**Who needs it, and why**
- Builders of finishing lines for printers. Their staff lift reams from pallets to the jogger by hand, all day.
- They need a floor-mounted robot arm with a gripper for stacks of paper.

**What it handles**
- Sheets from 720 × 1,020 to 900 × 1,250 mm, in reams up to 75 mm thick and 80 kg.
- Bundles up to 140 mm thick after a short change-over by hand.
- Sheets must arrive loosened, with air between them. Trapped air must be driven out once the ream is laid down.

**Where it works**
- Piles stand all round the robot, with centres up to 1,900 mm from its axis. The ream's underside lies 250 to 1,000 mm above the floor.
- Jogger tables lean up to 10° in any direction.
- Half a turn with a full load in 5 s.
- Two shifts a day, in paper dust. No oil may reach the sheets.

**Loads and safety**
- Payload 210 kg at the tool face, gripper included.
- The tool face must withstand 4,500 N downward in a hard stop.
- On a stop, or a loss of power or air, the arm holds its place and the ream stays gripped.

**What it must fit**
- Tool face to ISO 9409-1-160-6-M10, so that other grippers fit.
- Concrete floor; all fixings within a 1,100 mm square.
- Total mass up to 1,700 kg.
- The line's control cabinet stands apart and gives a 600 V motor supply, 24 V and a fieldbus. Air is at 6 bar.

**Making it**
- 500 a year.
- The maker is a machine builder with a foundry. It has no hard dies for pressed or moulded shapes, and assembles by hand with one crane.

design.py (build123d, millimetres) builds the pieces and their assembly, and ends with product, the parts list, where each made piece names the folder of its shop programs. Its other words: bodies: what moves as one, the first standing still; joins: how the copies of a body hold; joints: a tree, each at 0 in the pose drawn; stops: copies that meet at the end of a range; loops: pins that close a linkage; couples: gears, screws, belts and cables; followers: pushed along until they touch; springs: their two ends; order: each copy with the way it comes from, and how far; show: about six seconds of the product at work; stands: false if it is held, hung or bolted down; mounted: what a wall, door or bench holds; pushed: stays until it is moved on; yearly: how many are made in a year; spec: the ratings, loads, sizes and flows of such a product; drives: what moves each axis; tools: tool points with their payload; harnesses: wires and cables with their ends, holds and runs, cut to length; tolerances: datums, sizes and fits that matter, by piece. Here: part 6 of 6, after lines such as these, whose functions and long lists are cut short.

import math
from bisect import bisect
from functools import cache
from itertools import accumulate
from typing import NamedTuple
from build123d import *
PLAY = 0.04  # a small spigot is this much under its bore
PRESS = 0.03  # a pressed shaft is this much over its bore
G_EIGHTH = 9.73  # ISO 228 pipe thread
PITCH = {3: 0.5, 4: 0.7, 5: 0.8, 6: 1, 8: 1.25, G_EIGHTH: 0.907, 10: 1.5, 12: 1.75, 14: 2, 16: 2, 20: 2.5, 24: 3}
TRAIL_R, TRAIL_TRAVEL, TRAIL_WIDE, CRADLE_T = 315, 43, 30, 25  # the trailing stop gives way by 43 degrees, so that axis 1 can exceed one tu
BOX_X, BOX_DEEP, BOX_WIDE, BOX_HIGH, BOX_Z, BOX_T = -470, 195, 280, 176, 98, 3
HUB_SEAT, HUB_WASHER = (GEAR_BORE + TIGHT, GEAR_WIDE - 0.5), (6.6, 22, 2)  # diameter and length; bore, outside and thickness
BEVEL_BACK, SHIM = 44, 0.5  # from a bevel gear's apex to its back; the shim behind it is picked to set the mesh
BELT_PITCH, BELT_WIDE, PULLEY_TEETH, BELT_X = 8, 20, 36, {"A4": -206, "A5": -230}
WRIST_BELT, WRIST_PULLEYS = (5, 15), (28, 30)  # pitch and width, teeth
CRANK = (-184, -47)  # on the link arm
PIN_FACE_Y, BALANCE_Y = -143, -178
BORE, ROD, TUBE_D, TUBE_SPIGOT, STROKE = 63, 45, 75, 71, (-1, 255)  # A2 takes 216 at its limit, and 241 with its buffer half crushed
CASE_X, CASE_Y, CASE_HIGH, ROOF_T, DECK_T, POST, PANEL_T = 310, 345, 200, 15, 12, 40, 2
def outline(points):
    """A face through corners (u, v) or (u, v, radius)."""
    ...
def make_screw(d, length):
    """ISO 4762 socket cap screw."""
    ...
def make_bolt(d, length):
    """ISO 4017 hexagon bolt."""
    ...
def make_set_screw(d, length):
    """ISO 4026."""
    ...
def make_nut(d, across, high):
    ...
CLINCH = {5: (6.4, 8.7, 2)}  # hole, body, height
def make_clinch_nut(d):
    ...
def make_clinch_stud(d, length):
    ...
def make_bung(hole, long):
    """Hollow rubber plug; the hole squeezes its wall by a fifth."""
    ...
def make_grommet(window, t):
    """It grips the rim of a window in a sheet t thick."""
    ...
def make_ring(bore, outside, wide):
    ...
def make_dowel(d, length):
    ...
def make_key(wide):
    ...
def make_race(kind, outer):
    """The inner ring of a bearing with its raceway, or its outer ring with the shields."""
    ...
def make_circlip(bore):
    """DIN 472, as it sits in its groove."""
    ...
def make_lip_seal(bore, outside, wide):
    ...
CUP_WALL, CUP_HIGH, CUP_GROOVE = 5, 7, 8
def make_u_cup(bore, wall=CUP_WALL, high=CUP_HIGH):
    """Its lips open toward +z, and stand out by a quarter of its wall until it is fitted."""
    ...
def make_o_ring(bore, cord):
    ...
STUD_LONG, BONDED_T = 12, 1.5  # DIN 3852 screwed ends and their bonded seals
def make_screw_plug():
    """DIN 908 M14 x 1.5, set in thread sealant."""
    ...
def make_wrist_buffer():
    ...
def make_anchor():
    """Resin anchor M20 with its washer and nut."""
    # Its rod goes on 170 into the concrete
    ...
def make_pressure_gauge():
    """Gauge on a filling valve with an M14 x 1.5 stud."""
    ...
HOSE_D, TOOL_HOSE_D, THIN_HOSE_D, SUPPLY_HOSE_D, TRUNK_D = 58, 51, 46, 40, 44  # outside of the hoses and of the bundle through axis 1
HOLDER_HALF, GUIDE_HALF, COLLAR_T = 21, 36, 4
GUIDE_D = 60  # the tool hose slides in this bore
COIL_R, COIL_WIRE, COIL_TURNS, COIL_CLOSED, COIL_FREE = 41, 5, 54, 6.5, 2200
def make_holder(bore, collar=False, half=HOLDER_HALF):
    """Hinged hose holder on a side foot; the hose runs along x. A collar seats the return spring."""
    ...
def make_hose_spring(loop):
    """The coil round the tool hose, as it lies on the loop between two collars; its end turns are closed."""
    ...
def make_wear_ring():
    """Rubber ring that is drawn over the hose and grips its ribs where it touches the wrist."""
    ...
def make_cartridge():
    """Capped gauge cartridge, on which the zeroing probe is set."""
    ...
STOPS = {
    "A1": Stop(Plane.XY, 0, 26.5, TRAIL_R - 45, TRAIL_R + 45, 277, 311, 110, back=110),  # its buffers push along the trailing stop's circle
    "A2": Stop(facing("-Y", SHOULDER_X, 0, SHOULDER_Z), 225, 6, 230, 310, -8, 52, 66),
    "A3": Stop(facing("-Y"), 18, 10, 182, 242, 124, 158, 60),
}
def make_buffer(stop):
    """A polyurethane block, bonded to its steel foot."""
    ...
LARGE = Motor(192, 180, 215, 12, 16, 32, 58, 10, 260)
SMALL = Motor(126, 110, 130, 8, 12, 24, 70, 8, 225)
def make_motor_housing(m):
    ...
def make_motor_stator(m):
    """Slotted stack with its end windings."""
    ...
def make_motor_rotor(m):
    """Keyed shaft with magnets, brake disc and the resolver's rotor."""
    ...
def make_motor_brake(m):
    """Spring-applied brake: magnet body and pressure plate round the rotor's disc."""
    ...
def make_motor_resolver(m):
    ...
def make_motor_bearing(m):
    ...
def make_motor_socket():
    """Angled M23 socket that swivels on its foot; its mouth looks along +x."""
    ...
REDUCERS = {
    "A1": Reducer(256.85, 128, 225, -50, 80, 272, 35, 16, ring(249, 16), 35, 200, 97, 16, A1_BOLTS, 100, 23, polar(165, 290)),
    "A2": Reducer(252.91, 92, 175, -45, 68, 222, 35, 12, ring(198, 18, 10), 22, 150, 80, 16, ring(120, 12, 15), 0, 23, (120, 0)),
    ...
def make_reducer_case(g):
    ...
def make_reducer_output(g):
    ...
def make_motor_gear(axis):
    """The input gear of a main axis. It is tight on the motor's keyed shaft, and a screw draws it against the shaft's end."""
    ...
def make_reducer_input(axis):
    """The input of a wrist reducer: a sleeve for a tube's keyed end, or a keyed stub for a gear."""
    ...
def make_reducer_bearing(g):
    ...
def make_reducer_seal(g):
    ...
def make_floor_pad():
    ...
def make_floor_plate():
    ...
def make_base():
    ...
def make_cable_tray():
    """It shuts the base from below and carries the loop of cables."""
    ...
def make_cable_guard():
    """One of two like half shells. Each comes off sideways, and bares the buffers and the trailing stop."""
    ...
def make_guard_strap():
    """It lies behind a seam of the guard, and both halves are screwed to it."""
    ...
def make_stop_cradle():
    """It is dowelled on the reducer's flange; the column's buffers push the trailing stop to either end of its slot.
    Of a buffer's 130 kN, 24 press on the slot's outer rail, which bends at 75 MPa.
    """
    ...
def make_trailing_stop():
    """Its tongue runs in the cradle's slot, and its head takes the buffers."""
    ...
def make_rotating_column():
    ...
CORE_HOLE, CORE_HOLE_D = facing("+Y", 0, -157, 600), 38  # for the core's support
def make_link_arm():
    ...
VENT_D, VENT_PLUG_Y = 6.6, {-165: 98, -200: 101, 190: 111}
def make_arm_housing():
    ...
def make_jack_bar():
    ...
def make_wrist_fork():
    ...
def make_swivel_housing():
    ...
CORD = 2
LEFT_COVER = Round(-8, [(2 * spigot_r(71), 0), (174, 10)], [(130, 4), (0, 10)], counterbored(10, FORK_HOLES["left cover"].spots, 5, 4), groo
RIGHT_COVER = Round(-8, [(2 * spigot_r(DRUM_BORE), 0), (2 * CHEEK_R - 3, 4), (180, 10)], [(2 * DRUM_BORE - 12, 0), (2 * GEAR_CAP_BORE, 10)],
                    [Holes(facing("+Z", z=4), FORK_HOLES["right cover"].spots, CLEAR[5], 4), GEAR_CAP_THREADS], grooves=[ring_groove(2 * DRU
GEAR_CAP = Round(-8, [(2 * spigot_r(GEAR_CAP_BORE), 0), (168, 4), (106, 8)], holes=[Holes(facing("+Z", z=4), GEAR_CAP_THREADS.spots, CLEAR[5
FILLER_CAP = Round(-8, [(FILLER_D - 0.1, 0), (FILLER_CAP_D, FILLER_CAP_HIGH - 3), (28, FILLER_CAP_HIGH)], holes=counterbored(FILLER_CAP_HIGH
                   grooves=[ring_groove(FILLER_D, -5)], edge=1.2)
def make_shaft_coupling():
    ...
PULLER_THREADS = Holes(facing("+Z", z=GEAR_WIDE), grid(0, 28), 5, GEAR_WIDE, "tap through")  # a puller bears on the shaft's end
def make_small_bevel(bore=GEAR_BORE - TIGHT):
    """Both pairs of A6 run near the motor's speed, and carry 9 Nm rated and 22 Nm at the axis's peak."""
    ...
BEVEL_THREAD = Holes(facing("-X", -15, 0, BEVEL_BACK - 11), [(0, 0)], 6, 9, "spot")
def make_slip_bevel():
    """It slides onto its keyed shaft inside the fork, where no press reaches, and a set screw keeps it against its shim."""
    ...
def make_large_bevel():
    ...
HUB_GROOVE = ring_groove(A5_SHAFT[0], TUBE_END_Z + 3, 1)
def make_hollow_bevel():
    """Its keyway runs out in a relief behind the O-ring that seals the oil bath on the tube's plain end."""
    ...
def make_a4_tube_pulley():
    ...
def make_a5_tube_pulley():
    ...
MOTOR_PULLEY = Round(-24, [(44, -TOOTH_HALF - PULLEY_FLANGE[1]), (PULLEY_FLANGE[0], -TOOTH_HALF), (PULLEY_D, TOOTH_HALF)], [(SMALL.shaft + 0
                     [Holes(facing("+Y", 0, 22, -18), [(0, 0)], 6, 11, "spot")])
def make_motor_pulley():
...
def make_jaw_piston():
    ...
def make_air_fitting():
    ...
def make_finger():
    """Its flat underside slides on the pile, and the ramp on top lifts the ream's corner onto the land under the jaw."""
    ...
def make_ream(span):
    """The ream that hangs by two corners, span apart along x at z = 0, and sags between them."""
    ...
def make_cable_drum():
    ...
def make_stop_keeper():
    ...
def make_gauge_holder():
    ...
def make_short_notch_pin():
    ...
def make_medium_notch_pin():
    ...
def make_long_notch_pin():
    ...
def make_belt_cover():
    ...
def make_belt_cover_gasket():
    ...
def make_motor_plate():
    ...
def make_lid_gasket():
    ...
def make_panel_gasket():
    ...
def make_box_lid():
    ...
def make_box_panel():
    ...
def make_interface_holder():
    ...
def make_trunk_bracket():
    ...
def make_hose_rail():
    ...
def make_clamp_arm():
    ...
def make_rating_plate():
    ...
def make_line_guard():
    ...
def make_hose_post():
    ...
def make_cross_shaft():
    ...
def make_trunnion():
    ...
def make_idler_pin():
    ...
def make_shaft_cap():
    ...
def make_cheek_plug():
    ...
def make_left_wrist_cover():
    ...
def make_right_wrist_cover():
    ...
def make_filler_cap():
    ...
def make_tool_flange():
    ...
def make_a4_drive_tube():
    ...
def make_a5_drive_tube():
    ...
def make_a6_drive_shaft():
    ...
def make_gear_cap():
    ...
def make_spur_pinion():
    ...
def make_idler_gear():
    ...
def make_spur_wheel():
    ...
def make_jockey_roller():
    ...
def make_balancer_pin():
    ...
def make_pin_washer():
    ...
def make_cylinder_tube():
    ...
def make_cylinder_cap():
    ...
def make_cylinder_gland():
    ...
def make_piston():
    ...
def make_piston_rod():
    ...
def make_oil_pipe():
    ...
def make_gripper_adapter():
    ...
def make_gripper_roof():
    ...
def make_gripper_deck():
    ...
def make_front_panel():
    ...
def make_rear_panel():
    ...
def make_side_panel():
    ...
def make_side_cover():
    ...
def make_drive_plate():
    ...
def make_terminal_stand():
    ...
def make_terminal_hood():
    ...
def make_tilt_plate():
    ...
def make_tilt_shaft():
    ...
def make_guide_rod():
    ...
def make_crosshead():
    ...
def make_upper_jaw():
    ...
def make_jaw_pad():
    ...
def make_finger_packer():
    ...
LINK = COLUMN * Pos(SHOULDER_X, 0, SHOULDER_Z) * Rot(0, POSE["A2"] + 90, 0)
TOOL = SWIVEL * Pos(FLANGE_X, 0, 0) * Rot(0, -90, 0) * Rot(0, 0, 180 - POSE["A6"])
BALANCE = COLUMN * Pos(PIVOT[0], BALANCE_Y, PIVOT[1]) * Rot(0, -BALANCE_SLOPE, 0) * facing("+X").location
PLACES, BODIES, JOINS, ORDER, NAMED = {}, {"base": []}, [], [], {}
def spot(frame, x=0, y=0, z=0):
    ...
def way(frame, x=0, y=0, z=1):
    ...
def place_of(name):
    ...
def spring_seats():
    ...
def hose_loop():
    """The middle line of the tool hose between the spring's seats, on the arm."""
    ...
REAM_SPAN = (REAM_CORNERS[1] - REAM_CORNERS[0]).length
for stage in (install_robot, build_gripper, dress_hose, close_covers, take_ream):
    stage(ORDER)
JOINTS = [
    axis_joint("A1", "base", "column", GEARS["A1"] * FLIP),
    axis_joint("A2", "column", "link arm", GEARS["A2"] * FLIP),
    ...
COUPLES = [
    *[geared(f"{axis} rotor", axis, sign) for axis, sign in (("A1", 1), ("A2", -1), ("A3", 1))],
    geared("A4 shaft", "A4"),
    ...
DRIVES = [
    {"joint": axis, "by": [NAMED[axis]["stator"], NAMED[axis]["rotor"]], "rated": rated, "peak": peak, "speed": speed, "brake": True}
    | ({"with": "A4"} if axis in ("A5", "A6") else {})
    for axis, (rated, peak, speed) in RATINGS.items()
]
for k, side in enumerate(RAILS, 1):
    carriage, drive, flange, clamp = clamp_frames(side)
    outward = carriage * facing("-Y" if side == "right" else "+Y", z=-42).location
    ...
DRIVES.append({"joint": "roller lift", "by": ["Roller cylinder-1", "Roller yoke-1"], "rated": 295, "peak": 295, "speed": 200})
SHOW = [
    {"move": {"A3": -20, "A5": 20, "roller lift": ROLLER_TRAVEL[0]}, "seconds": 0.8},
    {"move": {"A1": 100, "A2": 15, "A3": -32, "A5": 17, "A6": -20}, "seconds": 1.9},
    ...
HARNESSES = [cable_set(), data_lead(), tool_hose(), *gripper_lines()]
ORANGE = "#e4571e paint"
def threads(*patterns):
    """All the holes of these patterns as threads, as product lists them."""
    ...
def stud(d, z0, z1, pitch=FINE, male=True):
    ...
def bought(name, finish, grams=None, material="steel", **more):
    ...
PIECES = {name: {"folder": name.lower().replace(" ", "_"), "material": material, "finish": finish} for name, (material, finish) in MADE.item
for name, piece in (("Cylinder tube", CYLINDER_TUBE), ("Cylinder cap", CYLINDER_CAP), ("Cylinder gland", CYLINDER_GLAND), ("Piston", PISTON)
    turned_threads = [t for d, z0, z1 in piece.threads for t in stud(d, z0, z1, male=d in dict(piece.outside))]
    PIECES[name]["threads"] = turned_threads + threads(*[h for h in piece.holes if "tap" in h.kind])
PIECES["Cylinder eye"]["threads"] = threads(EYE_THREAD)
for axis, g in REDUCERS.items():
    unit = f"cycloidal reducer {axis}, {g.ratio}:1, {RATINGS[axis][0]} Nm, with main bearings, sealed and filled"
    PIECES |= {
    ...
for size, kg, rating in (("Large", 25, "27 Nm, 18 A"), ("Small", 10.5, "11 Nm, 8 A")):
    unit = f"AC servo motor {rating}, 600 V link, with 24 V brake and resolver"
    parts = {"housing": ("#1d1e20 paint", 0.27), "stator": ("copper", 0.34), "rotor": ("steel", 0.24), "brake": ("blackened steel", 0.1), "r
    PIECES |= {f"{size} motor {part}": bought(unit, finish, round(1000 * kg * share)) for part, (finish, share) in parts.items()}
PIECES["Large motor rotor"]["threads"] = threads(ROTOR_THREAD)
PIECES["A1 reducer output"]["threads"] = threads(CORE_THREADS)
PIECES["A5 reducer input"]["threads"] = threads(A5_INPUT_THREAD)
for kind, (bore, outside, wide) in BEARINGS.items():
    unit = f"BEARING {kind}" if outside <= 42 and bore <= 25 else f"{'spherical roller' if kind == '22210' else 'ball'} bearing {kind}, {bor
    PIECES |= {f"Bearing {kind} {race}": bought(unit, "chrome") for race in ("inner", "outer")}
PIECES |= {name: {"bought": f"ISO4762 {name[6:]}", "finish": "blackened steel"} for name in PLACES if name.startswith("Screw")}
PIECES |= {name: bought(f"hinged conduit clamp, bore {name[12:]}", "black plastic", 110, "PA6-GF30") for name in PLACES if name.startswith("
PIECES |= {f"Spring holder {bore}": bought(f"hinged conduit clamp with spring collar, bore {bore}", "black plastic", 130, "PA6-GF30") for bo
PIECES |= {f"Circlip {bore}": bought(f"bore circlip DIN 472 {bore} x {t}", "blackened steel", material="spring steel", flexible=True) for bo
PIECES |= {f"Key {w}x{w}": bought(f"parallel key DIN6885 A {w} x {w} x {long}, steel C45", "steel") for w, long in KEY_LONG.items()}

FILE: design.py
for axis, s in STOPS.items():
    wide, high = s.r1 - s.r0, s.z1 - s.z0
    PIECES[f"{axis} buffer"] = bought(f"stop buffer {wide} x {high} x {s.long}, polyurethane 92 Shore A on a steel foot", "black rubber", round(wide * high * (s.long + 35) / 850), "TPE")
PIECES |= {name: {"bought": f"ISO2338 {name[6:]}"} for name in PLACES if name.startswith("Dowel")}
PIECES |= {f"Clinch nut M{d}": {"bought": f"CLINCH M{d}"} for d in CLINCH}
PIECES |= {f"Bonded seal M{d}": bought(f"bonded seal M{d}, {d + 0.7} x {d + 8} x {BONDED_T}, nitrile, 400 bar", "zinc steel") for d in (14, 18)}
AXIS_UNIT = "linear actuator 70 x 60, ball screw of 5 lead, 400 stroke, with 24 V 100 W servo, brake, and controller with separate logic and motor supplies"
TILT_UNIT = "pneumatic vane actuator 130, 30 Nm at 6 bar, with a cross-roller bearing and set end stops"
FEED_UNIT = "electric slide actuator 76 x 60, ball screw of 2.5 lead, 250 stroke, with 24 V 60 W servo, brake, and controller with separate logic and motor supplies"
JAW_UNIT = "compact air cylinder 63 x 90, inside thread M10"
TERMINAL_UNIT = "valve terminal with seven valves, IO-Link node, separate coil supply, piloted check valves, pressure switch and silencers, 24 V"
UNION_UNIT = "rotary union with slip ring for a robot flange ISO 9409-1-160: one air passage, four ways of 16 A and Ethernet"
LIFT_UNIT = "guided air cylinder 25 x 200, 295 N at 6 bar"
AIR_UNIT = "air service unit: manifold of four pressure regulators with gauges, 0 to 10 bar, behind a monitored two-channel dump valve, 24 V 4 W"
ROLLER_UNIT = "pressure roller 125 x 36 with a non-marking polyurethane tread, in its fork"
PIECES |= {
    "Washer M24": {"bought": "ISO7089 M24"},
    "Bolt M6x30": {"bought": "ISO4017 M6x30"},
    "Jack nut": {"bought": "ISO4032 M6"},
    "Bolt M24x80": {"bought": "ISO4017 M24x80"},
    "Swivel seal": bought("radial shaft seal 60 x 85 x 8", "black rubber", 30, "rubber NBR"),
    "Tube seal": bought("radial shaft seal 50 x 80 x 8, FKM", "black rubber", 32, "rubber FKM"),
    "Inner shaft seal": bought("radial shaft seal 16 x 25 x 7, FKM", "black rubber", 3, "rubber FKM"),
    "Shim": bought("shim ring DIN 988 15 x 21, picked from 0.3 to 0.7", "steel"),
    "Motor pulley": bought("timing pulley 36-8M-20 with one flange, bored 24 H7 and keyed", "blackened steel", threads=threads(MOTOR_PULLEY.holes[0])),
    "Piston seal": bought("hydraulic piston seal 53 x 63 x 7, nitrile and fabric u-cup, 400 bar", "black rubber", 6, "rubber NBR"),
    "Rod seal": bought("hydraulic rod seal 45 x 55 x 7, nitrile and fabric u-cup, 400 bar", "black rubber", 5, "rubber NBR"),
    "Rod wiper": bought("rod wiper 45 x 53 x 4.5", "black rubber", 3, "rubber NBR"),
    "Gland O-ring": bought("O-ring 70 x 2, 90 Shore", "black rubber", 1, "rubber NBR"),
    "Filler O-ring": bought("O-ring 21 x 2", "black rubber", 0.3, "rubber NBR"),
    "Sealing nut": bought("sealing lock nut M24 x 1.5 with a polyamide insert, 400 bar", "zinc steel", threads=stud(24, 0, 12, male=False)),
    "Set screw M6x10": {"bought": "ISO4026 M6x10"},
    "Earth stud": {"bought": "STUD M6x16"},
    "Earth screw": {"bought": "ISO4026 M6x35"},
    "Earth nut": {"bought": "ISO4032 M6"},
    "Small bung": bought("rubber plug for a 6.6 hole", ORANGE, 0.5, "rubber NBR"),
    "Large bung": bought("rubber plug for a 38 hole", "black rubber", 17, "rubber NBR"),
    "Hose spring": bought(f"compression spring, wire {COIL_WIRE}, outside {2 * COIL_R + COIL_WIRE}, free length {COIL_FREE}", "black paint", material="spring steel"),
    "Wear ring": bought("rubber protector ring for 50 mm corrugated hose", "#2f55e0 plastic", 55, "rubber NBR"),
    "Union rotor": bought(UNION_UNIT, "#26272a paint", 5200, "aluminium"),
    "Union stator": bought(UNION_UNIT, "#26272a paint", 2900, "aluminium", threads=threads(POST_THREADS)),
    "Window grommet": bought("rubber grommet strip for a 2 mm panel, 235 long", "black rubber", 8, "rubber NBR", flexible=True),
    "Oil plug": bought("magnetic screw plug DIN 908 M14 x 1.5", "zinc steel", threads=stud(14, 0, -STUD_LONG)),
    "Gauge cartridge": bought("gauge cartridge M12 with sprung feeler and cap", "stainless steel", 70, threads=stud(12, 0, -12, PITCH[12])),
    "Small bevel gear": bought("mitre gear m2.5, 18 teeth, hardened and lapped, bore 15 H6", "steel"),
    "Slip bevel gear": bought("mitre gear m2.5, 18 teeth, hardened and lapped, sliding bore 15, with a tapped hub", "steel", threads=threads(BEVEL_THREAD)),
    "Large bevel gear": bought("mitre gear m3, 24 teeth, hardened and lapped, bore 15 H6", "steel"),
    "Hollow bevel gear": bought("mitre gear m3, 24 teeth, hardened and lapped, hub plunge-ground, bore 35 H6 with a blind keyway and an O-ring groove", "steel"),
    "Bevel hub O-ring": bought("O-ring 35 x 2", "black rubber", 0.5, "rubber NBR"),
    "Hub washer": bought("washer ISO 7094 M6, 22 x 2", "zinc steel"),
    "Arm belt": bought("timing belt 624-8M, 20 wide, endless", "black rubber", 70, "rubber CR"),
    "Wrist belt": bought("timing belt 530-5M, 15 wide, endless, carbon cord", "black rubber", 30, "rubber CR"),

    **{f"{size} wrist pulley": bought(f"timing pulley {teeth}-5M-15 with one flange, bored 15 H6, keyed, with two puller threads", "blackened steel", threads=threads(PULLER_THREADS))
       for size, teeth in zip(("Small", "Large"), WRIST_PULLEYS)},
    "Cross shaft seal": bought("radial shaft seal 26 x 42 x 7, FKM", "black rubber", 10, "rubber FKM"),
    "Left cover O-ring": bought("O-ring 138 x 2", "black rubber", 2, "rubber NBR"),
    "Right cover O-ring": bought("O-ring 194 x 2", "black rubber", 3, "rubber NBR"),
    "Gear cap O-ring": bought("O-ring 126 x 2", "black rubber", 2, "rubber NBR"),
    "Floor anchor": bought("resin anchor M20 x 220 with washer and nut", "zinc steel"),
    "Wrist buffer": bought("stop buffer 22 x 4, M6 stud", "black rubber", 8, threads=stud(6, 0, -9, PITCH[6])),
    "Pressure gauge": bought("pressure gauge 40, 0 to 400 bar, on a filling valve", "stainless steel", 160, threads=stud(14, 0, -STUD_LONG)),
    "Ream": bought("ream of printed sheets, 20 thick", "white paint", 26000, "paper", prop=True),
    "Accumulator": bought("hydraulic diaphragm accumulator 0.75 l, 330 bar, nitrogen at 156 bar", "black paint", 3900, threads=stud(18, 0, -STUD_LONG)),
    "Motor connector": bought("heavy-duty bulkhead connector 24B, IP65, with screen frame: 3 modules 3 x 40 A and 2 modules 6 x 16 A at 830 V, 1 module 12 x 10 A", "dark grey paint", 620, "aluminium"),
    "Cable entry": bought("split cable entry frame with inserts and gasket, IP65", "black plastic", 130, "PA6-GF30"),
    "Hose elbow": bought("conduit elbow 90 degrees, size 29, M32 x 1.5, with gasket, IP66", "black plastic", 45, "PA6", threads=stud(ELBOW_THREAD, 0, -BULKHEAD_LONG)),
    "Elbow nut": bought("lock nut M32 x 1.5", "black plastic", 5, "PA6", threads=stud(ELBOW_THREAD, 0, 7, male=False)),
    "Data socket": bought("M12 panel socket, 8 pins, with leads", "nickel", 30, "brass", threads=stud(16, 0, BULKHEAD_LONG)),
    "Air bulkhead": bought("push-in bulkhead union for 10 mm hose, M20 x 1.5", "nickel", 45, "brass", threads=stud(20, 0, BULKHEAD_LONG)),
    "Union nut": bought("panel nut M20 x 1.5", "nickel", 6, "brass", threads=stud(20, 0, 4, male=False)),
    "Power bulkhead": bought("M12 power feed-through, L-coded, 63 V 16 A", "nickel", 30, "brass", threads=stud(16, 0, BULKHEAD_LONG)),
    "Bus bulkhead": bought("M12 feed-through, D-coded, 4 pins", "nickel", 30, "brass", threads=stud(16, 0, BULKHEAD_LONG)),
    "Bulkhead nut": bought("panel nut M16 x 1.5", "nickel", 4, "brass", threads=stud(16, 0, 4, male=False)),
    "Standoff": bought("hexagon standoff M3 x 10, male and female", "brass", 2, "brass", threads=stud(3, 0, -BOX_T, 0.5) + stud(3, STANDOFF, 3, 0.5, False)),
    "Regulator block": bought(AIR_UNIT, "#dfe4ee paint", 2600, "aluminium"),
    "Dump valve": bought(AIR_UNIT, "#dfe4ee paint", 700, "aluminium"),
    "Fieldbus hub": bought("fieldbus IO-Link master, IP67, 24 V, class B ports with an isolated actuator supply, fused outlets", "dark grey plastic", 600, "PBT-GF30"),
    "Stack sensor": bought("ultrasonic distance sensor, 24 V, M12 plug", "black plastic", 150, "PBT-GF30", threads=stud(16, 0, 24)),
    "Air nozzle": bought("blow nozzle on a stem, M16 x 1.5", "stainless steel", 180, threads=stud(16, 0, 24)),
    "Roller cylinder": bought(LIFT_UNIT, "aluminium", 2200, "aluminium"),
    "Roller yoke": bought(LIFT_UNIT, "steel", 1300, threads=threads(*YOKE_THREADS)),
    "Roller fork": bought(ROLLER_UNIT, "zinc steel", 480),
    "Smoothing roller": bought(ROLLER_UNIT, "dark grey plastic", 450, "PA6"),
    "Linear axis": bought(AXIS_UNIT, "aluminium", 6800, "aluminium", threads=threads(*AXIS_THREADS)),
    "Axis carriage": bought(AXIS_UNIT, "aluminium", 900, "aluminium", threads=threads(*CARRIAGE_THREADS)),
    "Valve terminal": bought(TERMINAL_UNIT, "#1c2026 plastic", 2300, "aluminium", threads=threads(*TERMINAL_THREADS)),
    "Valve slice": bought(TERMINAL_UNIT, "#5d6b80 plastic", 90, "aluminium"),
    "Silencer": bought(TERMINAL_UNIT, "#c9d3dc plastic", 8, "PA6"),
    "Feed slide": bought(FEED_UNIT, "aluminium", 1400, "aluminium"),
    "Feed table": bought(FEED_UNIT, "aluminium", 2300, "aluminium", threads=threads(*TABLE_THREADS)),
    "Feed motor": bought(FEED_UNIT, "#1d1e20 paint", 900),
    "Tilt drive": bought(TILT_UNIT, "#676b69 paint", 2200, "aluminium", threads=threads(TILT_FEET, TILT_CAP_THREADS)),
    "Tilt cap": bought(TILT_UNIT, "black plastic", 550, "PA6-GF30"),
    "Tilt flange": bought(TILT_UNIT, "blackened steel", 1700, threads=threads(TILT_THREADS)),
    "Jaw cylinder": bought(JAW_UNIT, "aluminium", 1120, "aluminium", threads=threads(*RAM_THREADS, RAM_PORTS)),
    "Jaw piston": bought(JAW_UNIT, "stainless steel", 200, "stainless steel", threads=threads(RAM_ROD_THREAD)),
    "Air fitting": bought("push-in fitting G1/8 for 6 mm hose, with exhaust throttle", "nickel", 14, "brass", threads=stud(G_EIGHTH, 0, -6, PITCH[G_EIGHTH])),
    "Guide bush": bought("wrapped composite bush 25 x 28 x 20", "zinc steel", 18),
    "Panel handle": bought("square pull, M16 x 1.5 stud", "chrome", 60, "zinc", threads=stud(16, 0, 12)),
}

if __name__ == "__main__":

    def copies(name, shape):
        return [place * shape for place in PLACES[name]]

    assembly = Compound(children=[
        *copies("Floor pad", make_floor_pad()),  # Floor pad
        *copies("Floor anchor", make_anchor()),  # Floor anchor
        *copies("Floor plate", make_floor_plate()),  # Floor plate
        *copies("Cable tray", make_cable_tray()),  # Cable tray
        *copies("Cable drum", make_cable_drum()),  # Cable drum
        *copies("Screw M8x16", make_screw(8, 16)),  # Screw M8x16
        *copies("Dowel 20x50", make_dowel(20, 50)),  # Dowel 20x50
        *copies("Base", make_base()),  # Base
        *copies("A1 reducer case", make_reducer_case(REDUCERS["A1"])),  # A1 reducer case
        *copies("A1 reducer output", make_reducer_output(REDUCERS["A1"])),  # A1 reducer output
        *copies("A1 reducer input", make_motor_gear("A1")),  # A1 reducer input
        *copies("A1 reducer seal", make_reducer_seal(REDUCERS["A1"])),  # A1 reducer seal
        *copies("A1 main bearing", make_reducer_bearing(REDUCERS["A1"])),  # A1 main bearing
        *copies("Screw M16x60", make_screw(16, 60)),  # Screw M16x60
        *copies("Dowel 16x40", make_dowel(16, 40)),  # Dowel 16x40
        *copies("Stop cradle", make_stop_cradle()),  # Stop cradle
        *copies("Long notch pin", make_long_notch_pin()),  # Long notch pin
        *copies("Trailing stop", make_trailing_stop()),  # Trailing stop
        *copies("Stop keeper", make_stop_keeper()),  # Stop keeper
        *copies("Dowel 20x80", make_dowel(20, 80)),  # Dowel 20x80
        *copies("Screw M16x80", make_screw(16, 80)),  # Screw M16x80
        *copies("Cable guard", make_cable_guard()),  # Cable guard
        *copies("Guard strap", make_guard_strap()),  # Guard strap
        *copies("Screw M6x16", make_screw(6, 16)),  # Screw M6x16
        *copies("Rotating column", make_rotating_column()),  # Rotating column
        *copies("Short notch pin", make_short_notch_pin()),  # Short notch pin
        *copies("A1 buffer", make_buffer(STOPS["A1"])),  # A1 buffer
        *copies("Screw M8x20", make_screw(8, 20)),  # Screw M8x20
        *copies("A2 buffer", make_buffer(STOPS["A2"])),  # A2 buffer
        *copies("Screw M16x130", make_screw(16, 130)),  # Screw M16x130
        *copies("Washer M24", make_ring(25, 44, 4)),  # Washer M24
        *copies("Bolt M24x80", make_bolt(24, 80)),  # Bolt M24x80
        *copies("Connector box", make_connector_box()),  # Connector box
        *copies("Cable entry", make_cable_entry()),  # Cable entry
        *copies("Screw M6x30", make_screw(6, 30)),  # Screw M6x30
        *copies("Lid gasket", make_lid_gasket()),  # Lid gasket
        *copies("Panel gasket", make_panel_gasket()),  # Panel gasket
        *copies("Hose elbow", make_hose_elbow()),  # Hose elbow
        *copies("Elbow nut", make_nut(ELBOW_THREAD, 41, 7)),  # Elbow nut
        *copies("Interface holder", make_interface_holder()),  # Interface holder
        *copies("Hose holder 40", make_holder(40)),  # Hose holder 40
        *copies("Screw M8x25", make_screw(8, 25)),  # Screw M8x25
        *copies("Earth screw", make_set_screw(6, 35)),  # Earth screw
        *copies("Earth nut", make_nut(6, 10, 5.2)),  # Earth nut
        *copies("Box panel", make_box_panel()),  # Box panel
        *copies("Clinch nut M5", make_clinch_nut(5)),  # Clinch nut M5
        *copies("Earth stud", make_clinch_stud(6, 16)),  # Earth stud
        *copies("Motor connector", make_motor_connector()),  # Motor connector
        *copies("Screw M5x12", make_screw(5, 12)),  # Screw M5x12
        *copies("Data socket", make_bulkhead()),  # Data socket
        *copies("Bulkhead nut", make_nut(16, 19, 4)),  # Bulkhead nut
        *copies("Air bulkhead", make_bulkhead(20)),  # Air bulkhead
        *copies("Union nut", make_nut(20, 24, 4)),  # Union nut
        *copies("Power bulkhead", make_bulkhead()),  # Power bulkhead
        *copies("Bus bulkhead", make_bulkhead()),  # Bus bulkhead
        *copies("Standoff", make_standoff()),  # Standoff
        *copies("Resolver board", make_resolver_board()),  # Resolver board
        *copies("Screw M3x6", make_screw(3, 6)),  # Screw M3x6
        *copies("Oil plug", make_screw_plug()),  # Oil plug
        *copies("Gauge cartridge", make_cartridge()),  # Gauge cartridge
        *copies("Rating plate", make_rating_plate()),  # Rating plate
        *copies("Large motor housing", make_motor_housing(LARGE)),  # Large motor housing
        *copies("Large motor stator", make_motor_stator(LARGE)),  # Large motor stator
        *copies("Large motor brake", make_motor_brake(LARGE)),  # Large motor brake
        *copies("Large motor resolver", make_motor_resolver(LARGE)),  # Large motor resolver
        *copies("Large motor rotor", make_motor_rotor(LARGE)),  # Large motor rotor
        *copies("Large motor bearing", make_motor_bearing(LARGE)),  # Large motor bearing
        *copies("Large motor socket", make_motor_socket()),  # Large motor socket
        *copies("Screw M12x35", make_screw(12, 35)),  # Screw M12x35
        *copies("Trunk bracket", make_trunk_bracket()),  # Trunk bracket
        *copies("Hose holder 44", make_holder(44)),  # Hose holder 44
        *copies("Hose holder 58", make_holder(58)),  # Hose holder 58
        *copies("Screw M6x20", make_screw(6, 20)),  # Screw M6x20
        *copies("A2 reducer case", make_reducer_case(REDUCERS["A2"])),  # A2 reducer case
        *copies("A2 reducer output", make_reducer_output(REDUCERS["A2"])),  # A2 reducer output
        *copies("A2 reducer input", make_motor_gear("A2")),  # A2 reducer input
        *copies("A2 reducer seal", make_reducer_seal(REDUCERS["A2"])),  # A2 reducer seal
        *copies("A2 main bearing", make_reducer_bearing(REDUCERS["A2"])),  # A2 main bearing
        *copies("Screw M12x45", make_screw(12, 45)),  # Screw M12x45
        *copies("Screw M12x100", make_screw(12, 100)),  # Screw M12x100
        *copies("Link arm", make_link_arm()),  # Link arm
        *copies("Large bung", make_bung(CORE_HOLE_D, 10)),  # Large bung
        *copies("Arm housing", make_arm_housing()),  # Arm housing
        *copies("Small bung", make_bung(VENT_D, 8)),  # Small bung
        *copies("A3 reducer case", make_reducer_case(REDUCERS["A3"])),  # A3 reducer case
        *copies("A3 reducer output", make_reducer_output(REDUCERS["A3"])),  # A3 reducer output
        *copies("A3 reducer input", make_motor_gear("A3")),  # A3 reducer input
        *copies("A3 reducer seal", make_reducer_seal(REDUCERS["A3"])),  # A3 reducer seal
        *copies("A3 main bearing", make_reducer_bearing(REDUCERS["A3"])),  # A3 main bearing
        *copies("A3 buffer", make_buffer(STOPS["A3"])),  # A3 buffer
        *copies("Screw M16x55", make_screw(16, 55)),  # Screw M16x55
        *copies("Bearing 6806 inner", make_race("6806", outer=False)),  # Bearing 6806 inner
        *copies("Bearing 6806 outer", make_race("6806", outer=True)),  # Bearing 6806 outer
        *copies("A4 tube pulley", make_a4_tube_pulley()),  # A4 tube pulley
        *copies("Bearing 6914 inner", make_race("6914", outer=False)),  # Bearing 6914 inner
        *copies("Bearing 6914 outer", make_race("6914", outer=True)),  # Bearing 6914 outer
        *copies("Bearing 6910 inner", make_race("6910", outer=False)),  # Bearing 6910 inner
        *copies("Bearing 6910 outer", make_race("6910", outer=True)),  # Bearing 6910 outer
        *copies("Circlip 100", make_circlip(100)),  # Circlip 100
        *copies("Circlip 72", make_circlip(72)),  # Circlip 72
        *copies("A5 tube pulley", make_a5_tube_pulley()),  # A5 tube pulley
        *copies("Wrist fork", make_wrist_fork()),  # Wrist fork
        *copies("Dowel 10x24", make_dowel(10, 24)),  # Dowel 10x24
        *copies("Wrist buffer", make_wrist_buffer()),  # Wrist buffer
        *copies("Cross shaft", make_cross_shaft()),  # Cross shaft
        *copies("Bearing 6004 inner", make_race("6004", outer=False)),  # Bearing 6004 inner
        *copies("Bearing 6004 outer", make_race("6004", outer=True)),  # Bearing 6004 outer
        *copies("Shim", make_ring(15.1, 21, SHIM)),  # Shim
        *copies("Key 5x5", make_key(5)),  # Key 5x5
        *copies("Circlip 42", make_circlip(42)),  # Circlip 42
        *copies("Large bevel gear", make_large_bevel()),  # Large bevel gear
        *copies("Cross shaft seal", make_lip_seal(25.5, 42.2, 7)),  # Cross shaft seal
        *copies("Slip bevel gear", make_slip_bevel()),  # Slip bevel gear
        *copies("Set screw M6x10", make_set_screw(6, 10)),  # Set screw M6x10
        *copies("Jockey roller", make_jockey_roller()),  # Jockey roller
        *copies("Bearing 6202 inner", make_race("6202", outer=False)),  # Bearing 6202 inner
        *copies("Bearing 6202 outer", make_race("6202", outer=True)),  # Bearing 6202 outer
        *copies("Jockey eccentric", make_jockey_eccentric()),  # Jockey eccentric
        *copies("Screw M6x50", make_screw(6, 50)),  # Screw M6x50
        *copies("Swivel housing", make_swivel_housing()),  # Swivel housing
        *copies("Medium notch pin", make_medium_notch_pin()),  # Medium notch pin
        *copies("A6 reducer case", make_reducer_case(REDUCERS["A6"])),  # A6 reducer case
        *copies("A6 reducer output", make_reducer_output(REDUCERS["A6"])),  # A6 reducer output
        *copies("A6 reducer input", make_reducer_input("A6")),  # A6 reducer input
        *copies("A6 reducer seal", make_reducer_seal(REDUCERS["A6"])),  # A6 reducer seal
        *copies("A6 main bearing", make_reducer_bearing(REDUCERS["A6"])),  # A6 main bearing
        *copies("Bearing 6304 inner", make_race("6304", outer=False)),  # Bearing 6304 inner
        *copies("Bearing 6304 outer", make_race("6304", outer=True)),  # Bearing 6304 outer
        *copies("Small bevel gear", make_small_bevel()),  # Small bevel gear
        *copies("Tool flange", make_tool_flange()),  # Tool flange
        *copies("Bearing 6912 inner", make_race("6912", outer=False)),  # Bearing 6912 inner
        *copies("Bearing 6912 outer", make_race("6912", outer=True)),  # Bearing 6912 outer
        *copies("Swivel seal", make_lip_seal(59.4, 85.2, 8)),  # Swivel seal
        *copies("A5 reducer case", make_reducer_case(REDUCERS["A5"])),  # A5 reducer case
        *copies("A5 reducer output", make_reducer_output(REDUCERS["A5"])),  # A5 reducer output
        *copies("A5 reducer input", make_reducer_input("A5")),  # A5 reducer input
        *copies("A5 reducer seal", make_reducer_seal(REDUCERS["A5"])),  # A5 reducer seal
        *copies("A5 main bearing", make_reducer_bearing(REDUCERS["A5"])),  # A5 main bearing
        *copies("Screw M10x80", make_screw(10, 80)),  # Screw M10x80
        *copies("Idler gear", make_idler_gear()),  # Idler gear
        *copies("Idler pin", make_idler_pin()),  # Idler pin
        *copies("Trunnion", make_trunnion()),  # Trunnion
        *copies("Spur pinion", make_spur_pinion()),  # Spur pinion
        *copies("Hub washer", make_ring(*HUB_WASHER)),  # Hub washer
        *copies("Spur wheel", make_spur_wheel()),  # Spur wheel
        *copies("Small wrist pulley", make_wrist_pulley(WRIST_PULLEYS[0])),  # Small wrist pulley
        *copies("Wrist belt", make_belt(*WRIST_BELT, WRIST_WHEELS)),  # Wrist belt
        *copies("Large wrist pulley", make_wrist_pulley(WRIST_PULLEYS[1])),  # Large wrist pulley
        *copies("Shaft cap", make_shaft_cap()),  # Shaft cap
        *copies("Cheek plug", make_cheek_plug()),  # Cheek plug
        *copies("Left wrist cover", make_left_wrist_cover()),  # Left wrist cover
        *copies("Left cover O-ring", make_o_ring(LEFT_COVER.grooves[0][0], CORD)),  # Left cover O-ring
        *copies("Right wrist cover", make_right_wrist_cover()),  # Right wrist cover
        *copies("Right cover O-ring", make_o_ring(RIGHT_COVER.grooves[0][0], CORD)),  # Right cover O-ring
        *copies("Gear cap", make_gear_cap()),  # Gear cap
        *copies("Gear cap O-ring", make_o_ring(GEAR_CAP.grooves[0][0], CORD)),  # Gear cap O-ring
        *copies("Gauge holder", make_gauge_holder()),  # Gauge holder
        *copies("Dowel 6x24", make_dowel(6, 24)),  # Dowel 6x24
        *copies("Screw M6x25", make_screw(6, 25)),  # Screw M6x25
        *copies("A5 drive tube", make_a5_drive_tube()),  # A5 drive tube
        *copies("Bearing 6807 inner", make_race("6807", outer=False)),  # Bearing 6807 inner
        *copies("Bearing 6807 outer", make_race("6807", outer=True)),  # Bearing 6807 outer
        *copies("Key 6x6", make_key(6)),  # Key 6x6
        *copies("A6 drive shaft", make_a6_drive_shaft()),  # A6 drive shaft
        *copies("Bearing 6802 inner", make_race("6802", outer=False)),  # Bearing 6802 inner
        *copies("Bearing 6802 outer", make_race("6802", outer=True)),  # Bearing 6802 outer
        *copies("Inner shaft seal", make_lip_seal(15.6, 25.2, 7)),  # Inner shaft seal
        *copies("Hollow bevel gear", make_hollow_bevel()),  # Hollow bevel gear
        *copies("Bevel hub O-ring", make_o_ring(HUB_GROOVE[0] - 2 * CORD, CORD)),  # Bevel hub O-ring
        *copies("Bearing 6010 inner", make_race("6010", outer=False)),  # Bearing 6010 inner
        *copies("Bearing 6010 outer", make_race("6010", outer=True)),  # Bearing 6010 outer
        *copies("Bearing 6902 inner", make_race("6902", outer=False)),  # Bearing 6902 inner
        *copies("Bearing 6902 outer", make_race("6902", outer=True)),  # Bearing 6902 outer
        *copies("Circlip 80", make_circlip(80)),  # Circlip 80
        *copies("Tube seal", make_lip_seal(49.4, 80.2, 8)),  # Tube seal
        *copies("A4 reducer case", make_reducer_case(REDUCERS["A4"])),  # A4 reducer case
        *copies("A4 reducer output", make_reducer_output(REDUCERS["A4"])),  # A4 reducer output
        *copies("A4 reducer input", make_reducer_input("A4")),  # A4 reducer input
        *copies("A4 reducer seal", make_reducer_seal(REDUCERS["A4"])),  # A4 reducer seal
        *copies("A4 main bearing", make_reducer_bearing(REDUCERS["A4"])),  # A4 main bearing
        *copies("Screw M10x90", make_screw(10, 90)),  # Screw M10x90
        *copies("A4 drive tube", make_a4_drive_tube()),  # A4 drive tube
        *copies("Screw M8x35", make_screw(8, 35)),  # Screw M8x35
        *copies("Motor plate", make_motor_plate()),  # Motor plate
        *copies("Small motor housing", make_motor_housing(SMALL)),  # Small motor housing
        *copies("Small motor stator", make_motor_stator(SMALL)),  # Small motor stator
        *copies("Small motor brake", make_motor_brake(SMALL)),  # Small motor brake
        *copies("Small motor resolver", make_motor_resolver(SMALL)),  # Small motor resolver
        *copies("Small motor rotor", make_motor_rotor(SMALL)),  # Small motor rotor
        *copies("Small motor bearing", make_motor_bearing(SMALL)),  # Small motor bearing
        *copies("Small motor socket", make_motor_socket()),  # Small motor socket
        *copies("Motor pulley", make_motor_pulley()),  # Motor pulley
        *copies("Arm belt", make_belt(BELT_PITCH, BELT_WIDE, ARM_WHEELS)),  # Arm belt
        *copies("Jack bar", make_jack_bar()),  # Jack bar
        *copies("Bolt M6x30", make_bolt(6, 30)),  # Bolt M6x30
        *copies("Jack nut", make_nut(6, 10, 5.2)),  # Jack nut
        *copies("Belt cover gasket", make_belt_cover_gasket()),  # Belt cover gasket
        *copies("Belt cover", make_belt_cover()),  # Belt cover
        *copies("Shaft coupling", make_shaft_coupling()),  # Shaft coupling
        *copies("Screw M8x30", make_screw(8, 30)),  # Screw M8x30
        *copies("Filler cap", make_filler_cap()),  # Filler cap
        *copies("Filler O-ring", make_o_ring(FILLER_CAP.grooves[0][0], CORD)),  # Filler O-ring
        *copies("Balancer pin", make_balancer_pin()),  # Balancer pin
        *copies("Cylinder tube", make_cylinder_tube()),  # Cylinder tube
        *copies("Piston rod", make_piston_rod()),  # Piston rod
        *copies("Piston", make_piston()),  # Piston
        *copies("Piston seal", make_u_cup(BORE - 2 * CUP_WALL)),  # Piston seal
        *copies("Cylinder gland", make_cylinder_gland()),  # Cylinder gland
        *copies("Gland O-ring", make_o_ring(CYLINDER_GLAND.grooves[0][0] - 2 * CORD, CORD)),  # Gland O-ring
        *copies("Rod seal", make_u_cup(ROD)),  # Rod seal
        *copies("Rod wiper", make_u_cup(ROD, 4, 4.5)),  # Rod wiper
        *copies("Cylinder cap", make_cylinder_cap()),  # Cylinder cap
        *copies("Oil pipe", make_oil_pipe()),  # Oil pipe
        *copies("Sealing nut", make_nut(24, 36, 12)),  # Sealing nut
        *copies("Bonded seal M18", make_ring(18.7, 26, BONDED_T)),  # Bonded seal M18
        *copies("Accumulator", make_accumulator()),  # Accumulator
        *copies("Bonded seal M14", make_ring(14.7, 22, BONDED_T)),  # Bonded seal M14
        *copies("Pressure gauge", make_pressure_gauge()),  # Pressure gauge
        *copies("Cylinder eye", make_cylinder_eye()),  # Cylinder eye
        *copies("Bearing 22210 inner", make_race("22210", outer=False)),  # Bearing 22210 inner
        *copies("Bearing 22210 outer", make_race("22210", outer=True)),  # Bearing 22210 outer
        *copies("Circlip 90", make_circlip(90)),  # Circlip 90
        *copies("Pin washer", make_pin_washer()),  # Pin washer
        *copies("Screw M12x25", make_screw(12, 25)),  # Screw M12x25
        *copies("Hose holder 46", make_holder(46)),  # Hose holder 46
        *copies("Hose rail", make_hose_rail()),  # Hose rail
        *copies("Spring holder 60", make_holder(GUIDE_D, collar=True, half=GUIDE_HALF)),  # Spring holder 60
        *copies("Hose holder 60", make_holder(GUIDE_D, half=GUIDE_HALF)),  # Hose holder 60
        *copies("Clamp arm", make_clamp_arm()),  # Clamp arm
        *copies("Spring holder 51", make_holder(TOOL_HOSE_D, collar=True)),  # Spring holder 51
        *copies("Line guard", make_line_guard()),  # Line guard
        *copies("Screw M6x12", make_screw(6, 12)),  # Screw M6x12
        *copies("Gripper adapter", make_gripper_adapter()),  # Gripper adapter
        *copies("Gripper deck", make_gripper_deck()),  # Gripper deck
        *copies("Corner post", make_corner_post()),  # Corner post
        *copies("Regulator block", make_regulator_block()),  # Regulator block
        *copies("Dump valve", make_dump_valve()),  # Dump valve
        *copies("Fieldbus hub", make_fieldbus_hub()),  # Fieldbus hub
        *copies("Stack sensor", make_stack_sensor()),  # Stack sensor
        *copies("Air nozzle", make_air_nozzle()),  # Air nozzle
        *copies("Roller cylinder", make_roller_cylinder()),  # Roller cylinder
        *copies("Roller yoke", make_roller_yoke()),  # Roller yoke
        *copies("Roller fork", make_roller_fork()),  # Roller fork
        *copies("Smoothing roller", make_roller()),  # Smoothing roller
        *copies("Linear axis", make_linear_axis()),  # Linear axis
        *copies("Axis carriage", make_carriage()),  # Axis carriage
        *copies("Valve terminal", make_valve_terminal()),  # Valve terminal
        *copies("Valve slice", make_valve_slice()),  # Valve slice
        *copies("Silencer", make_silencer()),  # Silencer
        *copies("Terminal stand", make_terminal_stand()),  # Terminal stand
        *copies("Terminal hood", make_terminal_hood()),  # Terminal hood
        *copies("Drive plate", make_drive_plate()),  # Drive plate
        *copies("Feed slide", make_feed_slide()),  # Feed slide
        *copies("Feed table", make_feed_table()),  # Feed table
        *copies("Feed motor", make_feed_motor()),  # Feed motor
        *copies("Tilt plate", make_tilt_plate()),  # Tilt plate
        *copies("Tilt drive", make_tilt_drive()),  # Tilt drive
        *copies("Tilt flange", make_tilt_flange()),  # Tilt flange
        *copies("Tilt cap", make_tilt_cap()),  # Tilt cap
        *copies("Tilt shaft", make_tilt_shaft()),  # Tilt shaft
        *copies("Clamp carrier", make_clamp_carrier()),  # Clamp carrier
        *copies("Jaw cylinder", make_jaw_cylinder()),  # Jaw cylinder
        *copies("Jaw piston", make_jaw_piston()),  # Jaw piston
        *copies("Air fitting", make_air_fitting()),  # Air fitting
        *copies("Guide block", make_guide_block()),  # Guide block
        *copies("Guide bush", make_ring(GUIDE_ROD_D + PLAY, BUSH[0] + PRESS, BUSH[1])),  # Guide bush
        *copies("Guide rod", make_guide_rod()),  # Guide rod
        *copies("Crosshead", make_crosshead()),  # Crosshead
        *copies("Jaw block", make_jaw_block()),  # Jaw block
        *copies("Upper jaw", make_upper_jaw()),  # Upper jaw
        *copies("Jaw pad", make_jaw_pad()),  # Jaw pad
        *copies("Finger", make_finger()),  # Finger
        *copies("Cylinder foot", make_cylinder_foot()),  # Cylinder foot
        *copies("Screw M6x80", make_screw(6, 80)),  # Screw M6x80
        *copies("Finger packer", make_finger_packer()),  # Finger packer
        *copies("Screw M8x100", make_screw(8, 100)),  # Screw M8x100
        *copies("Screw M12x30", make_screw(12, 30)),  # Screw M12x30
        *copies("Screw M10x16", make_screw(10, 16)),  # Screw M10x16
        *copies("Screw M6x75", make_screw(6, 75)),  # Screw M6x75
        *copies("Gripper roof", make_gripper_roof()),  # Gripper roof
        *copies("Union rotor", make_union_rotor()),  # Union rotor
        *copies("Union stator", make_union_stator()),  # Union stator
        *copies("Hose holder 51", make_holder(TOOL_HOSE_D)),  # Hose holder 51
        *copies("Screw M10x100", make_screw(10, 100)),  # Screw M10x100
        *copies("Hose post", make_hose_post()),  # Hose post
        *copies("Screw M10x30", make_screw(10, 30)),  # Screw M10x30
        *copies("Hose spring", make_hose_spring(hose_loop())),  # Hose spring
        *copies("Wear ring", make_wear_ring()),  # Wear ring
        *copies("Box lid", make_box_lid()),  # Box lid
        *copies("Front panel", make_front_panel()),  # Front panel
        *copies("Window grommet", make_grommet(outline(END_PANEL.windows[0]).outer_wire(), PANEL_T)),  # Window grommet
        *copies("Panel handle", make_latch()),  # Panel handle
        *copies("Rear panel", make_rear_panel()),  # Rear panel
        *copies("Side panel", make_side_panel()),  # Side panel
        *copies("Side cover", make_side_cover()),  # Side cover

        *copies("Ream", make_ream(REAM_SPAN)),  # Ream
    ])

product = {
    "name": "Six-axis paper stack handling robot",
    "yearly": 500,
    "pieces": PIECES,
    "bodies": BODIES,
    "joins": JOINS,
    "joints": JOINTS,
    "loops": [{"between": ["rod", "link arm"], "at": spot(LINK, CRANK[0], BALANCE_Y, CRANK[1]), "axis": way(LINK, 0, 1, 0)}],
    "couples": COUPLES,
    "stops": [{"joint": "trailing stop", "at": end, "between": ["Trailing stop-1", "Stop cradle-1"]} for end in (-TRAIL_TRAVEL, TRAIL_TRAVEL)],
    "followers": [{"joint": "trailing stop", "between": ["Trailing stop-1", "A1 buffer-1", "A1 buffer-2"], "pushed": True}],
    "springs": [{"copy": "Hose spring-1", **{end: ["arm", spot(seat)] for end, seat in zip(("from", "to"), spring_seats())}}],
    "drives": DRIVES,
    "tools": [{"on": "Tool flange-1", "at": spot(TOOL), "payload_kg": 210}],
    "tolerances": {"together": [["Stop cradle", "Base"], ["Gauge holder", "Arm housing"], ["Gauge holder", "Swivel housing"]]},  # their two pin holes are reamed through at assembly
    "harnesses": HARNESSES,
    "order": ORDER,
    "show": SHOW,
    "stands": False,
    "mounted": [name for name in BODIES["base"] if name.startswith(("Floor pad", "Floor anchor"))],
    "spec": {
        "grams": 1520000,
        "mates": [["Tool flange-1", "PCD 160"]],
        "loads": [{"on": "Tool flange-1", "newtons": 4500, "way": [0, 0, -1], "at": spot(TOOL)}, {"in": "Cylinder tube-1", "bar": 260}],
        "flows": [{"of": "oil", "bar": 260, "in": spot(BALANCE, (BORE + ROD) / 4, 0, SPIGOT_X), "out": spot(place_of("Accumulator-1"), z=20), "bore": 5}],
    },
}
